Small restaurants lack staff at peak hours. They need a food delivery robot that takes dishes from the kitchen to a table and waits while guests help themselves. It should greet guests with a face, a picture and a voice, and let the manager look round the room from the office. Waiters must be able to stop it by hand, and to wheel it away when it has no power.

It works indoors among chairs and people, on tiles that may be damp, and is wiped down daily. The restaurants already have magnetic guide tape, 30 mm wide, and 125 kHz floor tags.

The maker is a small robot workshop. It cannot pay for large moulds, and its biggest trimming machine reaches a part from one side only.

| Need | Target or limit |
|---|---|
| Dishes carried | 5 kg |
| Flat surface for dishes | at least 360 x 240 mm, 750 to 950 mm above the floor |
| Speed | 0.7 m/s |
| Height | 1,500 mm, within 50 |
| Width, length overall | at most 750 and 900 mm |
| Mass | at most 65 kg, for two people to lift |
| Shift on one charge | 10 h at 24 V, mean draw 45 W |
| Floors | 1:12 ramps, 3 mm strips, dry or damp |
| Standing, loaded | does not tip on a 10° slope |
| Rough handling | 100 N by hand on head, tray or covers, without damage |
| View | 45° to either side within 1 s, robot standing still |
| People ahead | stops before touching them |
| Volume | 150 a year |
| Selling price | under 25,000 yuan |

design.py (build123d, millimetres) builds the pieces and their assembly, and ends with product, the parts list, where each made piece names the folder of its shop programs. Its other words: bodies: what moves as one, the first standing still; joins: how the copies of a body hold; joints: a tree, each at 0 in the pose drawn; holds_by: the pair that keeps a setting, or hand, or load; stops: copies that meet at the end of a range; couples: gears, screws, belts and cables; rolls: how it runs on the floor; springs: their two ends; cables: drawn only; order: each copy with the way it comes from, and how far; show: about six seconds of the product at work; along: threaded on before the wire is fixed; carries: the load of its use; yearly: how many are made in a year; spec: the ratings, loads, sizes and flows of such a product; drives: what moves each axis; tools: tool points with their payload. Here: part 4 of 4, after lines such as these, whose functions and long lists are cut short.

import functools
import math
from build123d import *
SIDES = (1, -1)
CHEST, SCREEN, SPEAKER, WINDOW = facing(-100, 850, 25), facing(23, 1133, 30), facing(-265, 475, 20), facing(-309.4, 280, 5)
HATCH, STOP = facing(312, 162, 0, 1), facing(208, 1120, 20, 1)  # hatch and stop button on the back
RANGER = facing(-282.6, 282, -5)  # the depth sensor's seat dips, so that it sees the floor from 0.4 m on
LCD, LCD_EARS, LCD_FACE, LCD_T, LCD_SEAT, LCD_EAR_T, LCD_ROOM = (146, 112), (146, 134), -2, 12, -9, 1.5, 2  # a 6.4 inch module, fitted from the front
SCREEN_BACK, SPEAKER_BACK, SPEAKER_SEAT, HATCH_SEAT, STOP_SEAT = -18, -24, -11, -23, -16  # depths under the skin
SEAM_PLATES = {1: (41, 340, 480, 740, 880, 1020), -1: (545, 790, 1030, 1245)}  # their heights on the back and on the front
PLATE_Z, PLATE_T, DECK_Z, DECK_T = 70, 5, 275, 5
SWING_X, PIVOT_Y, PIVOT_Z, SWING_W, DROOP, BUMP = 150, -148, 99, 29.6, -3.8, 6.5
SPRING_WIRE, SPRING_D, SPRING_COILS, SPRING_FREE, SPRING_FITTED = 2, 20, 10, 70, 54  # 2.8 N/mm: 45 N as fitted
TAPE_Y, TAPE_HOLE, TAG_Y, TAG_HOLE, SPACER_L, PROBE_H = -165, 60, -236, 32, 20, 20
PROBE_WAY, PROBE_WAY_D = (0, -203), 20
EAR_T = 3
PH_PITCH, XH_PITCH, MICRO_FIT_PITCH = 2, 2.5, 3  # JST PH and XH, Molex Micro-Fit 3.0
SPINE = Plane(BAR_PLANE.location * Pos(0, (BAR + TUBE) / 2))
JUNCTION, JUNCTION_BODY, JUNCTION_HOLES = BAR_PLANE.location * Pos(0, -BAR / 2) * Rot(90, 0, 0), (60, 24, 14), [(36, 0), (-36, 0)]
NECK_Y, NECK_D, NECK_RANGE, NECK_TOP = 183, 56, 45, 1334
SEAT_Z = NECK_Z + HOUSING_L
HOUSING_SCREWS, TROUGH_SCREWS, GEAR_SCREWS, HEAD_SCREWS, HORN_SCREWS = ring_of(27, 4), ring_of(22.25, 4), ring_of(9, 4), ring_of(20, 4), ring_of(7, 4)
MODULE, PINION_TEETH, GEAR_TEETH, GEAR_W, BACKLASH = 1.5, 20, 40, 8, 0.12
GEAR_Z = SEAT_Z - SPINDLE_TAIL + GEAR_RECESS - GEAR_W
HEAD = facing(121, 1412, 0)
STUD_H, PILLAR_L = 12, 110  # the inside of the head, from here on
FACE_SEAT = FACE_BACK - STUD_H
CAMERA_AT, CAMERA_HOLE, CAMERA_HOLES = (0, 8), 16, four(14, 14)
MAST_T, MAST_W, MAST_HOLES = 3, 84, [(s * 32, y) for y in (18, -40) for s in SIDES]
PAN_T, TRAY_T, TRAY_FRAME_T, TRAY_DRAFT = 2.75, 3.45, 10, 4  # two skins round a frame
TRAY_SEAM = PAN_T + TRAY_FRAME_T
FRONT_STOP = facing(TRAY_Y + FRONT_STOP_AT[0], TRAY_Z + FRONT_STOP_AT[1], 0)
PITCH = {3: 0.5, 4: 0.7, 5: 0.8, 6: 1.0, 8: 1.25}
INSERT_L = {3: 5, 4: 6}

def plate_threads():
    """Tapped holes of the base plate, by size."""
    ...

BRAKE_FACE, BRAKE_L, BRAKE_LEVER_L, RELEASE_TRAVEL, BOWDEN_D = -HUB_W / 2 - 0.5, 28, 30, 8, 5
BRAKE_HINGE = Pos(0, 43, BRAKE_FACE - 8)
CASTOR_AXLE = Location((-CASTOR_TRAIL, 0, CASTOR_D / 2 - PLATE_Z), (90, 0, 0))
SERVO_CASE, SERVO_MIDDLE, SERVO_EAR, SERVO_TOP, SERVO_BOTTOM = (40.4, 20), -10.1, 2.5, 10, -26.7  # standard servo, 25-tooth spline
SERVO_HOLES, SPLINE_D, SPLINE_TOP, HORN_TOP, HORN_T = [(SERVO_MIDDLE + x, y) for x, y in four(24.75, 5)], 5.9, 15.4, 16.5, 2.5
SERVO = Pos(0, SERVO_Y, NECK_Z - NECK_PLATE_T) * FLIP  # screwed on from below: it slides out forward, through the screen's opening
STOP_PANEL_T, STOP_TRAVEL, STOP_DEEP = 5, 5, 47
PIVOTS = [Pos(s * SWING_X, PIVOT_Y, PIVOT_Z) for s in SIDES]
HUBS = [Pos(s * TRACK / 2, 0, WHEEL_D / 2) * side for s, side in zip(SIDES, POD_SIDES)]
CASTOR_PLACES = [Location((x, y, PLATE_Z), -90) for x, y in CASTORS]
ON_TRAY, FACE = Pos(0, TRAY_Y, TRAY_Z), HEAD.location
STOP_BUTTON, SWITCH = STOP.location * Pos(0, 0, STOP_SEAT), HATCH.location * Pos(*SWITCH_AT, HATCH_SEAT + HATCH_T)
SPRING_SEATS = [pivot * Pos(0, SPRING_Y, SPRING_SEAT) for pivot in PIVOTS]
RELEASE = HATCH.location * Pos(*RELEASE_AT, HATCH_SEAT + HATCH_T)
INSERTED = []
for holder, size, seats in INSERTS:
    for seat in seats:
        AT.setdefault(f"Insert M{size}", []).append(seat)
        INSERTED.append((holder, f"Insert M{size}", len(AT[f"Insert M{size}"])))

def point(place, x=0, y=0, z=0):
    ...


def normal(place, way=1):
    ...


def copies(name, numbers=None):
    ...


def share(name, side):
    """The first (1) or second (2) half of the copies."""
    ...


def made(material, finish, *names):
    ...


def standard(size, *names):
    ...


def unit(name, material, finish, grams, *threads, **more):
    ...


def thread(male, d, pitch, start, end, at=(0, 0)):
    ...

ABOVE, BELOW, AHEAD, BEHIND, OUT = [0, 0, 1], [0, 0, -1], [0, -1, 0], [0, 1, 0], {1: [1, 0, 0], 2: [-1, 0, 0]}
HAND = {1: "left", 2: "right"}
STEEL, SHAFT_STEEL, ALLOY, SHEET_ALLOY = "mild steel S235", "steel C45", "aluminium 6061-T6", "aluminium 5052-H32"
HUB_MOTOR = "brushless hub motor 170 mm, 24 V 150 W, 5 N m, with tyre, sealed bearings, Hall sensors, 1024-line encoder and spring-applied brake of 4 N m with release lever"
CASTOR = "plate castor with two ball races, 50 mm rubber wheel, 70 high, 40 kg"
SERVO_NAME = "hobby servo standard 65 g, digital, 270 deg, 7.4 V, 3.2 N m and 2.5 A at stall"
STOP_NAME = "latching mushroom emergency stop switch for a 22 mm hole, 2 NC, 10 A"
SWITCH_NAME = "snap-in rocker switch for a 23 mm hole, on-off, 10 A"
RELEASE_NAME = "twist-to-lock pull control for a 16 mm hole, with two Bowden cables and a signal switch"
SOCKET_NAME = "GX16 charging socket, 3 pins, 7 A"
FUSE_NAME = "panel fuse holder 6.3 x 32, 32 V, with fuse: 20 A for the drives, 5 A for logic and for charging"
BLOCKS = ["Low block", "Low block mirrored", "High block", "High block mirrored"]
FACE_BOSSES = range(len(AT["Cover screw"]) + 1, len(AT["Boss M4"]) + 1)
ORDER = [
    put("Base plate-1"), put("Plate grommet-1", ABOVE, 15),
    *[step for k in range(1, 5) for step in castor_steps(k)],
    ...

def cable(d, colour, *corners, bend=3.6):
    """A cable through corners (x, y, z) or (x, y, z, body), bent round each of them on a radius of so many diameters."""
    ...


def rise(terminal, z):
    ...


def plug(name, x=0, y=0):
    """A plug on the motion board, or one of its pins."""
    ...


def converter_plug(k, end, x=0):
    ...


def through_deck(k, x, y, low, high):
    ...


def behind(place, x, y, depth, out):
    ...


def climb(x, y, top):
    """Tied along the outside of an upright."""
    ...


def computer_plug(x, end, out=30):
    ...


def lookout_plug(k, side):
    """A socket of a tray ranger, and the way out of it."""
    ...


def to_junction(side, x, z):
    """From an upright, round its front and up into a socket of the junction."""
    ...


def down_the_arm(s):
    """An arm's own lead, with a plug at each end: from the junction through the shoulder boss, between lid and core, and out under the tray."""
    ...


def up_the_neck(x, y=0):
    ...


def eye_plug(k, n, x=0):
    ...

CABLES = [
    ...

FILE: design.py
    *[cable(4, "violet", *rise(plug(name), z), (-100, -110, z), *through_deck(0, x, 0, z, 130)[:1], (x, PROBE_WAY[1], PLATE_Z - 2), (x, y, PLATE_Z - SPACER_L))
      for name, x, y, z in (("tape", -3, TAPE_Y - 11, 326), ("tag", 3, TAG_Y + 21, 334))],
    cable(3.5, "black", *computer_plug(-10, -1, 50)[::-1], *climb(-40, -18, -330)[::-1], (-20, -225, 330), *behind(RANGER, 0, 12, EAR_T, 25)[::-1]),  # depth sensor
    cable(4, "grey", *rise(converter_plug(0, -1), 350), (0, -105, 365), (80, -105, 385), *climb(80, -24, -330), *computer_plug(20, -1)),  # 12 V
    cable(4, "grey", *rise(plug("computer"), 380), *climb(-78, -24, -330), *computer_plug(-20, -1)),
    cable(3, "black", *computer_plug(0, -1, 60)[::-1], (0, -190, 520), *behind(SPEAKER, 0, 0, 33 - SPEAKER_SEAT, 18)[::-1]),
    cable(5, "black", *computer_plug(0, 1, 25)[::-1], point(SPINE, -8, -66, -58), point(SPINE, -8, -63, 30), *behind(SCREEN, 0, -20, 8 + LCD_T - LCD_FACE, 26)[::-1]),
    *[cable(1.6, colour, *rise(plug("stop", y=XH_PITCH * (3 * n + s) / 2), 412 + 4 * n + 2 * s), *climb(-80 + 2 * s, 20 + 2 * n, 70),
            *behind(STOP_BUTTON, 5 * n, s * 14, STOP_DEEP - 2, 13)[::-1])
      for n in SIDES for s, colour in zip(SIDES, ("yellow", "orange"))],  # to both contacts of the stop button and back
    cable(3, "grey", *rise(plug("servo"), 395), (88, -60, 395), *to_junction(88, 0, -46)),
    cable(3, "grey", point(JUNCTION, 0, JUNCTION_BODY[1] / 2 - 2, 8), point(JUNCTION, 0, 36, 8), point(SPINE, 88, -30, 55), point(SPINE, 88, 0, 200),
          point(SERVO, 92, 0, 4 + SERVO_BOTTOM), point(SERVO, SERVO_MIDDLE + SERVO_CASE[0] / 2, 0, 4 + SERVO_BOTTOM)),
    cable(2.5, "black", *rise(plug("dish"), 370), *to_junction(-84, -20, -40)),
    cable(2.5, "black", *down_the_arm(-1), *[point(ON_TRAY, 0, y, -6) for y in (40, 10)]),
    cable(2.5, "black", *[point(ON_TRAY, x, y, -6) for x, y in ((0, 10), (0, 35), (45, 35), (45, -40))],
          *behind(FRONT_STOP, 5, 14, STOP_DEEP - 2, 25)[::-1]),  # that lead's other four cores run on to the front stop button
    cable(2.5, "black", *rise(plug("tray ranger"), 355), (84, -90, 355), *to_junction(84, 20, -40)),
    cable(2.5, "black", *down_the_arm(1), *lookout_plug(0, 1)[::-1]), cable(2.5, "black", *lookout_plug(0, -1), *lookout_plug(1, 1)[::-1]),
    *[cable(1.6, colour, *rise(plug("eyes", y=-s * PH_PITCH / 2), 398 + 2 * s), *climb(-86, 2 + s, 160), (-50, NECK_Y, GEAR_Z - 38 + s), *up_the_neck(-2, s), *eye_plug(1, 1, s * 1.25)[::-1])
      for s, colour in zip(SIDES, ("red", "black"))],
    *[cable(1.6, colour, *eye_plug(1, 0, s * 1.25), (0, 215, HEAD.origin.Z + 2 * s, "head"), *eye_plug(0, 0, s * 1.25)[::-1]) for s, colour in zip(SIDES, ("red", "black"))],
    cable(3.5, "black", *computer_plug(25, 1, 20)[::-1], point(SPINE, 25, 25, -45), point(SPINE, 30, 25, 150), (45, NECK_Y, GEAR_Z - 38), *up_the_neck(1.5),
          *[(*spot, "head") for spot in behind(FACE, *CAMERA_AT, 7 + MAST_T - FACE_SEAT, 40)[::-1]]),
]

product = {
    "name": "Restaurant food delivery robot",
    "yearly": 150,
    "pieces": {
        **made("ABS", "white paint", "Left shell", "Right shell", "Bezel", "Head front", "Head back", "Left arm cover", "Right arm cover", "Forearm lid", "Upper arm lid"),
        **made("ABS", "light grey paint", "Arch"),
        **made("ABS", "grey plastic", "Arch web"),
        **made("ABS", "#f7a01c paint", "Disc", "Tray top", "Tray pan"),
        **made("ABS", "#262628 plastic", "Chest strip"),
        **made("acrylic", "black plastic", "Base window", "Screen frame", "Visor", "Pupil"),
        **made("acrylic", "#f7a01c plastic", "Eye ring", "Shoulder cap"),
        **made("PETG", "white paint", "Shoulder sleeve"),
        **made("PETG", "#f7a01c paint", "Left cheek", "Right cheek"),
        **made("PETG", "yellow paint", "Stop panel"),
        **made("PETG", "dark grey paint", "Neck trough"),
        **made("PETG", "white plastic", *BLOCKS, "Low rib", "Disc hook", "Speaker holder", "Screen holder", "Hatch frame", "Seam lap", "Seam keeper", "Head lap"),
        **made("PETG", "black plastic", "Window holder", "Lens mask"),  # carbon black, which infrared does not pass
        "Base plate": {**made(STEEL, "zinc steel", "Base plate")["Base plate"],
                       "threads": [thread(False, d, PITCH[d], PLATE_T, 0, at) for d, spots in plate_threads().items() for at in spots]},
        **made(ALLOY, "aluminium", "Deck", "Post", "Swing arm", "Spring cap", "Shoulder bar", "Tray frame", "Neck housing", "Bearing spacer", "Neck gear"),
        **made(ALLOY, "dark grey anodised aluminium", "Neck spindle"),
        **made(SHEET_ALLOY, "white paint", "Hatch"),
        **made(SHEET_ALLOY, "aluminium", "Battery rail"),
        **made(STEEL, "zinc steel", "Pivot fork", "Axle clamp", "Battery bracket", "Seam plate", "Left arm core", "Right arm core", "Head bracket", "Stop ring", "Stop bracket"),
        **made(SHAFT_STEEL, "blackened steel", "Pivot shaft"),
        **made("spring steel", "steel", "Wheel spring"),
        **made(STEEL, "dark grey paint", "Frame foot", "Upright", "Brace", "Crossbar", "Crush tube", "Computer plate", "Neck plate"),
        **made("brass C360", "brass", "Servo pinion"),
        **made("FR4", "green", "Motion board", "Eye board"),
        "Hub stator": unit(HUB_MOTOR, "steel", "copper", 1700),
        "Hub brake": unit(HUB_MOTOR, "steel", "blackened steel", 650),
        "Brake lever": unit(HUB_MOTOR, "steel", "zinc steel", 12),
        "Hub rotor": unit(HUB_MOTOR, "aluminium", "aluminium", 1250),
        "Hub bearing": unit(HUB_MOTOR, "steel", "steel", 39),
        "Tyre": unit(HUB_MOTOR, "rubber", "black rubber", 450),
        "Castor plate": unit(CASTOR, "zinc steel", "zinc steel", 86),
        "Castor fork": unit(CASTOR, "zinc steel", "zinc steel", 93),
        "Castor wheel": unit(CASTOR, "rubber", "grey", 33),
        "Servo case": unit(SERVO_NAME, "pa6, glass-filled", "black plastic", 63.8),
        "Servo output": unit(SERVO_NAME, "brass", "brass", 1.2, thread(False, 3, 0.5, SPLINE_TOP, SPLINE_TOP - 4.8)),
        "Servo horn": unit("round aluminium horn for a 25-tooth spline, 4 x M3", "aluminium", "aluminium", 2, *[thread(False, 3, 0.5, HORN_TOP, HORN_TOP - HORN_T, at) for at in HORN_SCREWS]),
        "Battery": unit("lithium iron phosphate battery 24 V 20 Ah with protection board and thermistor", "ABS", "blue plastic", 5000),
        "Motor driver": unit("two-channel brushless hub motor driver 24 V, 2 x 15 A, RS-485, with enable and inhibit inputs and two brake outputs", "aluminium", "black paint", 450),
        "Contactor": unit("DC contactor 50 A, coil 24 V 2 W", "pa6", "black plastic", 180),
        "Bus fuse": unit("blade fuse block 32 V, with 3 A fuse", "pa6", "black plastic", 20),
        "Junction": unit("feed-through block with three pairs of keyed sockets of up to 8 ways, 3 A", "pa6", "black plastic", 25),
        "Converter 12 V": unit("DC-DC converter 24 V to 12 V 5 A", "aluminium", "aluminium", 130),
        "Servo converter": unit("DC-DC converter 24 V to 7.4 V 5 A", "aluminium", "aluminium", 130),
        "Terminal strip": unit("barrier terminal strip, 6 ways bridged in pairs, 30 A", "pa6", "black plastic", 70),
        "Computer": unit("screen computer 12 V 8 W with Wi-Fi and audio amplifier", "aluminium", "black paint", 260),
        "Screen": unit("6.4 inch 4:3 open-frame touch screen, module 146 x 112, 12 V 3 W", "glass", "#a8683c plastic", 280),
        "Camera": unit("USB camera module 32 x 32, 5 V 0.5 W", "FR4", "black plastic", 12),
        "Speaker": unit("loudspeaker 66 mm, 4 ohm 5 W", "zinc steel", "black paint", 138),
        "Ranger": unit("infrared time-of-flight depth sensor, 120 x 65 deg, 0.05 to 2 m, USB, 5 V 2 W", "ABS", "black plastic", 35),
        "Tray ranger": unit("time-of-flight ranging sensor, 8 x 8 zones over 60 x 60 deg, I2C with address jumper, 5 V 0.3 W", "ABS", "#f7a01c plastic", 10),
        "Dish sensor": unit("shielded capacitive presence sensor, 30 mm, with flange and socket, 5 V 0.1 W", "ABS", "black plastic", 25),
        "Tape sensor": unit("magnetic guide tape sensor, 16 Hall elements, 24 V 1 W, RS-485", "aluminium", "black paint", 150),
        "Tag reader": unit("floor tag reader 125 kHz, 24 V 1 W, RS-485", "ABS", "black plastic", 110),
        "Stop button body": unit(STOP_NAME, "pa6", "black plastic", 14, thread(True, 22, 1.5, -13, -0.5)),
        "Stop button head": unit(STOP_NAME, "pa6", "red plastic", 14),
        "Stop button nut": unit(STOP_NAME, "pa6", "grey plastic", 4, thread(False, 22, 1.5, 0, 6)),
        "Stop button contacts": unit(STOP_NAME, "pa6", "grey plastic", 28),
        "Main switch body": unit(SWITCH_NAME, "pa6", "black plastic", 6),
        "Main switch rocker": unit(SWITCH_NAME, "pc", "black plastic", 2.5),
        "Charge socket": unit(SOCKET_NAME, "zinc alloy, nickel plated", "nickel", 12, thread(True, 16, 1, 0, 11.5)),
        "Charge socket nut": unit(SOCKET_NAME, "brass, nickel plated", "nickel", 1.4, thread(False, 16, 1, 0, 2)),
        "Fuse holder": unit(FUSE_NAME, "bakelite", "black plastic", 16, thread(True, 15, 1, 0, -12)),
        "Fuse holder nut": unit(FUSE_NAME, "pa6", "black plastic", 1, thread(False, 15, 1, 0, 3)),
        "Release body": unit(RELEASE_NAME, "zinc alloy, nickel plated", "nickel", 24, thread(True, 16, 1, 0, -12)),
        "Release knob": unit(RELEASE_NAME, "pa6", "yellow plastic", 9),
        "Release nut": unit(RELEASE_NAME, "brass, nickel plated", "nickel", 2.8, thread(False, 16, 1, 0, 3)),
        "Cross pin": unit("slotted spring pin ISO 8752 4 x 24, heavy duty, 11.24 kN", "spring steel", "oiled spring steel", 1.411),
        "Stop pin": unit("hardened dowel pin 8 m6 x 20, steel, ISO 8734", "hardened steel, 60 HRC", "ground steel", 7.9),
        "Pivot bush": unit("flanged plain bush 10 x 12 x 7, flange 18, plastic", "filled pa6 with solid lubricant", "dark grey plastic", 0.56),
        **{name: unit("heavy washer DIN 7349 M5, 15 x 2, zinc steel", "mild steel", "zinc steel", 2.4) for name in ("Block washer", "Disc washer")},
        "Thumb screw": unit("knurled thumb screw M5 x 10, with collar, head 20 x 11.5", "stainless steel 303", "stainless steel", 15.4, thread(True, 5, 0.8, 0, -10)),
        **{name: unit(f"flanged button head screw M4 x {length} with nylon patch", "stainless steel 304", "stainless steel", grams, thread(True, 4, 0.7, 0, -length))
           for name, length, grams in (("Shell screw", 10, 1.7), ("Seam screw", 8, 1.5))},
        "Neck foam": unit("self-adhesive EPDM foam tape 6 x 35", "foam", "dark grey", 6),
        "Panel tape": unit("double-sided acrylic foam tape 19 x 0.6", "foam", "dark grey", 16),
        **{name: unit("aluminium round spacer M4 x 20, plain, outside 8", "aluminium", "aluminium", 1.9) for name in ("Probe spacer", "Disc spacer")},
        "Standoff": unit("brass board standoff M3 x 10, male and female", "brass", "brass", 2.23, thread(True, 3, 0.5, 0, -6), thread(False, 3, 0.5, 10, 4)),
        "Pillar": unit("steel hexagon standoff M4 x 110, male and female", "zinc steel", "zinc steel", 36, thread(True, 4, 0.7, 0, -8), thread(False, 4, 0.7, PILLAR_L, PILLAR_L - 8)),
        **{f"Boss M{d}": unit(f"bonding fastener, female collar M{d} x 12 on a perforated 20 mm head", "zinc steel", "zinc steel", 4.5, thread(False, d, PITCH[d], STUD_H, 2)) for d in (3, 4)},
        "Grommet": unit("rubber grommet for a 30 mm hole, 30 x 24, 5 mm panel", "rubber", "black rubber", 4, flexible=True),
        "Plate grommet": unit("rubber grommet for a 20 mm hole, 20 x 16, 5 mm panel", "rubber", "black rubber", 2, flexible=True),
        "Cable liner": unit("polyamide tube 11 x 9, minus tolerance, one end flared", "pa6", "white plastic", 4.5),
        "Circlip": unit("shaft circlip DIN 471 25 x 1.2, groove 23.9 x 1.3", "spring steel", "blackened steel", 1.9, flexible=True),
        **standard("BEARING 6805", "Neck bearing inner", "Neck bearing outer"),
        **standard("FOOT 20x8", "Buffer"),
        **standard("MAGNET 12x6", "Magnet"),
        **standard("ISO2338 4x12", "Shoulder dowel"),
        **standard("ISO4762 M3x5", "Horn screw"),
        **standard("ISO4762 M3x6", "Board screw", "Screen screw", "Eye screw"),
        **standard("ISO4762 M3x8", "Ranger screw"),
        **standard("ISO4762 M3x10", "Pinion screw"),
        **standard("ISO4762 M3x12", "Trough screw", "Gear screw", "Tray ranger screw", "Dish sensor screw", "Front stop screw"),
        **standard("ISO4762 M4x8", "Deck screw", "Computer screw", "Servo screw"),
        **standard("ISO4762 M4x10", "Cover screw", "Junction screw"),
        **standard("ISO4762 M4x12", "Neck screw"),
        **standard("ISO4762 M4x20", "Housing screw"),
        **standard("ISO4762 M4x40", "Probe screw", "Disc screw"),
        **standard("ISO4762 M5x8", "Bracket screw"),
        **standard("ISO4762 M6x10", "Castor screw"),
        **standard("ISO4762 M6x16", "Shoulder screw"),
        **standard("ISO4762 M6x20", "Clamp screw"),
        **standard("ISO4762 M6x40", "Bar screw"),
        **standard("ISO4762 M8x25", "Post screw"),
        **standard("ISO4762 M8x30", "Frame screw"),
        **standard("ISO4762 M8x110", "Spring screw"),
        **standard("ISO7380 M4x8", "Hatch screw", "Head screw"),
        **standard("ISO7380 M5x16", "Tray screw"),
        **standard("ISO7380 M5x30", "Block screw"),
        **standard("ISO7380 M6x10", "Fork screw"),
        **standard("ISO4762 M2x5", "Camera screw"),
        **standard("TAPPING 2.9x9.5", "Speaker screw"),
        **standard("ISO4032 M8", "Spring nut"),
        **standard("ISO7089 M5", "Tray washer"),
        **{f"Insert M{d}": {"bought": f"INSERT M{d}x{length}"} for d, length in INSERT_L.items()},
    },
    "bodies": {
        "chassis": ["Base plate-1"],
        **{f"{HAND[k]} swing arm": [f"Swing arm-{k}", f"Hub stator-{k}", f"Hub brake-{k}", f"Axle clamp-{k}", f"Pivot shaft-{k}", f"Cross pin-{k}",
                                    *copies("Clamp screw", share("Clamp screw", k))] for k in HAND},
        **{f"{HAND[k]} brake lever": [f"Brake lever-{k}"] for k in HAND},
        **{f"{HAND[k]} wheel": [f"Hub rotor-{k}", f"Tyre-{k}", *copies("Hub bearing", (2 * k - 1, 2 * k))] for k in HAND},
        **{f"castor {part} {k}": [f"Castor {part}-{k}"] for k in range(1, 5) for part in ("fork", "wheel")},
        "head": ["Neck spindle-1", "Circlip-1", "Cable liner-1", "Neck gear-1", "Stop pin-1", "Head bracket-1", "Head front-1", "Head back-1", "Visor-1", "Camera-1",
                 *copies("Neck bearing inner", (1, 2)), *copies("Eye board", (1, 2)), *copies("Boss M4", FACE_BOSSES),
                 *[c for name in ("Gear screw", "Neck screw", "Head lap", "Eye ring", "Pupil", "Eye screw", "Camera screw", "Boss M3", "Pillar", "Head screw") for c in copies(name)]],
        "pinion": ["Servo output-1", "Servo horn-1", "Horn screw-1", "Servo pinion-1", *copies("Pinion screw")],
        "stop button": ["Stop button head-1"],
        "front stop button": ["Stop button head-2"],
        "rocker": ["Main switch rocker-1"],
        "release knob": ["Release knob-1"],
    },
    "joins": [
        # MIG fillet welds
        *[[f"Upright-{k}", other, "weld"] for k in HAND for other in (f"Frame foot-{k}", f"Brace-{k}", *copies("Crossbar", (1, 2, 3)), "Computer plate-1", "Neck plate-1",
                                                                      *copies("Crush tube", share("Crush tube", k)))],
        *[[f"Brace-{k}", f"Frame foot-{k}", "weld"] for k in HAND],
        # Knurled inserts are melted in, not pressed
        *[[f"{name}-{k}", owner, "press"] for owner, name, k in INSERTED],
        # The bushes are sold oversize for an H7 bore, and are drawn as fitted
        *[[f"Pivot bush-{n}", f"Pivot fork-{k}", "press"] for k in HAND for n in share("Pivot bush", k)],
        # The slotted pins spring into their drilled holes, and are drawn as fitted
        *[[f"Cross pin-{k}", other, "press"] for k in HAND for other in (f"Swing arm-{k}", f"Pivot shaft-{k}")],
        # Light push fits; shoulder, spacer and trough hold the rings along the axis
        *[[f"Neck bearing outer-{k}", "Neck housing-1", "press"] for k in (1, 2)],
        # m6 pins are driven into H7 holes with retaining compound
        *[[f"Shoulder dowel-{k}", "Shoulder bar-1", "press"] for k in HAND],
        ["Stop pin-1", "Neck gear-1", "press"],  # its hole is reamed undersize
        ["Main switch body-1", "Hatch-1", "snap"],
        # Methacrylate adhesive
        *[[f"{name}-{k}", skin, "glue"] for k in HAND for name in (*BLOCKS, "Arch web") for skin in (f"Arch-{k}", f"{HAND[k].title()} shell-1")],
        *[[f"{name}-{k}", f"Disc-{k}", "glue"] for k in HAND for name in ("Low rib", "Disc hook")],
        ["Window holder-1", "Right shell-1", "glue"], ["Cable liner-1", "Neck spindle-1", "glue"],
        ["Seam lap-1", "Right shell-1", "glue"], ["Seam keeper-1", "Left shell-1", "glue"],
        *[[magnet, "Bezel-1", "glue"] for magnet in copies("Magnet")],
        *[[f"{HAND[k].title()} arm cover-1", other, "glue"] for k in HAND for other in (f"Forearm lid-{k}", f"Upper arm lid-{k}", *copies("Boss M4", share("Cover screw", k)))],
        *[[f"Shoulder sleeve-{k}", f"Upper arm lid-{k}", "glue"] for k in HAND],
        *[["Tray top-1", other, "glue"] for other in ("Tray frame-1", "Tray pan-1", "Left cheek-1", "Right cheek-1")],
        ["Tray pan-1", "Tray frame-1", "glue"],
        *[[lap, "Head front-1", "glue"] for lap in copies("Head lap")],
        *[[boss, "Head front-1", "glue"] for boss in (*copies("Boss M3"), *copies("Boss M4", FACE_BOSSES))],
        # The chest panel is lifted by its foot, magnet by magnet, and drawn up behind the tray
        *[[magnet, f"Seam plate-{k}", "magnet"] for k, magnet in enumerate(copies("Magnet"), len(SEAM_PLATES[1]) + 1)],
        # Adhesive tape
        ["Neck foam-1", "Neck trough-1", "glue"], ["Panel tape-1", "Bezel-1", "glue"], ["Panel tape-1", "Chest strip-1", "glue"],
        *[[f"{HAND[k].title()} arm cover-1", f"Shoulder cap-{k}", "glue"] for k in HAND],
        ["Base window-1", "Window holder-1", "glue"], ["Lens mask-1", "Base window-1", "glue"], ["Screen frame-1", "Screen-1", "glue"],
        *[[pane, "Head front-1", "glue"] for pane in ("Visor-1", *copies("Eye ring"), *copies("Pupil"))],
        *[[f"Buffer-{k}", "Base plate-1", "glue"] for k in range(1, 5)],
    ],
    "joints": [
        *[{"name": f"{HAND[k]} swing", "type": "hinge", "on": "chassis", "moves": f"{HAND[k]} swing arm", "at": point(PIVOTS[k - 1]), "axis": [1, 0, 0],
           "range": [DROOP, BUMP]} for k in HAND],  # the floor sets it, against the spring
        *[{"name": f"{HAND[k]} brake lever", "type": "hinge", "on": f"{HAND[k]} swing arm", "moves": f"{HAND[k]} brake lever", "at": point(HUBS[k - 1] * BRAKE_HINGE),
           "axis": [0, -SIDES[k - 1], 0], "range": [0, math.degrees(RELEASE_TRAVEL / BRAKE_LEVER_L)]} for k in HAND],
        *[{"name": f"{HAND[k]} wheel", "type": "hinge", "on": f"{HAND[k]} swing arm", "moves": f"{HAND[k]} wheel", "at": point(HUBS[k - 1]), "axis": [1, 0, 0]} for k in HAND],
        *[{"name": f"castor swivel {k}", "type": "hinge", "on": "chassis", "moves": f"castor fork {k}", "at": point(place), "axis": ABOVE}
          for k, place in enumerate(CASTOR_PLACES, 1)],
        *[{"name": f"castor roll {k}", "type": "hinge", "on": f"castor fork {k}", "moves": f"castor wheel {k}", "at": point(place * CASTOR_AXLE), "axis": [1, 0, 0]}
          for k, place in enumerate(CASTOR_PLACES, 1)],
        {"name": "neck", "type": "hinge", "on": "chassis", "moves": "head", "at": [0, NECK_Y, SEAT_Z], "axis": ABOVE, "range": [-NECK_RANGE, NECK_RANGE]},  # the pin stops it OVERRUN further
        {"name": "servo", "type": "hinge", "on": "chassis", "moves": "pinion", "at": point(SERVO), "axis": ABOVE},
        {"name": "stop button", "type": "slide", "on": "chassis", "moves": "stop button", "at": point(STOP_BUTTON), "axis": normal(STOP, -1), "range": [0, STOP_TRAVEL],
         "holds_by": ["Stop button head-1", "Stop button body-1"]},
        {"name": "front stop button", "type": "slide", "on": "chassis", "moves": "front stop button", "at": point(FRONT_STOP), "axis": normal(FRONT_STOP, -1), "range": [0, STOP_TRAVEL],
         "holds_by": ["Stop button head-2", "Stop button body-2"]},
        {"name": "main switch", "type": "hinge", "on": "chassis", "moves": "rocker", "at": point(SWITCH), "axis": [1, 0, 0], "range": [0, 20],
         "holds_by": ["Main switch rocker-1", "Main switch body-1"]},
        {"name": "brake release", "type": "slide", "on": "chassis", "moves": "release knob", "at": point(RELEASE), "axis": normal(RELEASE), "range": [0, RELEASE_TRAVEL],
         "holds_by": ["Release knob-1", "Release body-1"]},
    ],
    "stops": [{"joint": f"{HAND[k]} swing", "at": at, "between": [f"Swing arm-{k}", f"Buffer-{n}"]} for k in HAND for at, n in ((BUMP, 2 * k - 1), (DROOP, 2 * k))],

    "springs": [{"copy": f"Wheel spring-{k}", "from": [f"{HAND[k]} swing arm", point(seat)], "to": ["chassis", point(seat, z=SPRING_FITTED)]} for k, seat in enumerate(SPRING_SEATS, 1)],
    "couples": [{"follows": "servo", "drive": "neck", "ratio": -GEAR_TEETH / PINION_TEETH, "between": ["Servo pinion-1", "Neck gear-1"]},
                *[{"follows": f"{HAND[k]} brake lever", "drive": "brake release", "ratio": math.degrees(1 / BRAKE_LEVER_L), "cable": True} for k in HAND]],
    "drives": [*[{"joint": f"{HAND[k]} wheel", "by": [f"Hub stator-{k}", f"Hub rotor-{k}"], "rated": 5, "peak": 12, "speed": 474, "brake": True} for k in HAND],  # 79 rpm: 0.7 m/s
               {"joint": "neck", "by": ["Servo case-1", "Servo output-1"], "rated": 2, "peak": 6, "speed": 60}],
    "tools": [{"on": "Tray top-1", "at": point(ON_TRAY, z=TRAY_SEAM + TRAY_T), "payload_kg": 5}],
    "carries": [{"on": ["Tray top-1"], "newtons": 50}],
    "rolls": {"along": AHEAD, "wheels": [*[[f"{HAND[k]} wheel", f"Tyre-{k}"] for k in HAND], *[[f"castor roll {k}", f"Castor wheel-{k}"] for k in range(1, 5)]]},
    "cables": CABLES,
    "order": ORDER,
    "show": [{"light": True, "seconds": 0.5}, {"move": {"roll": 700}, "seconds": 2}, {"move": {"neck": NECK_RANGE}, "seconds": 1},
             {"move": {"neck": -NECK_RANGE}, "seconds": 1.5}, {"move": {"neck": 0, "roll": 300}, "seconds": 1.5}],
    "spec": {"grams": 56000, "size": [None, None, 1500], "volts": 24, "watts": 45, "run_hours": 10},
}
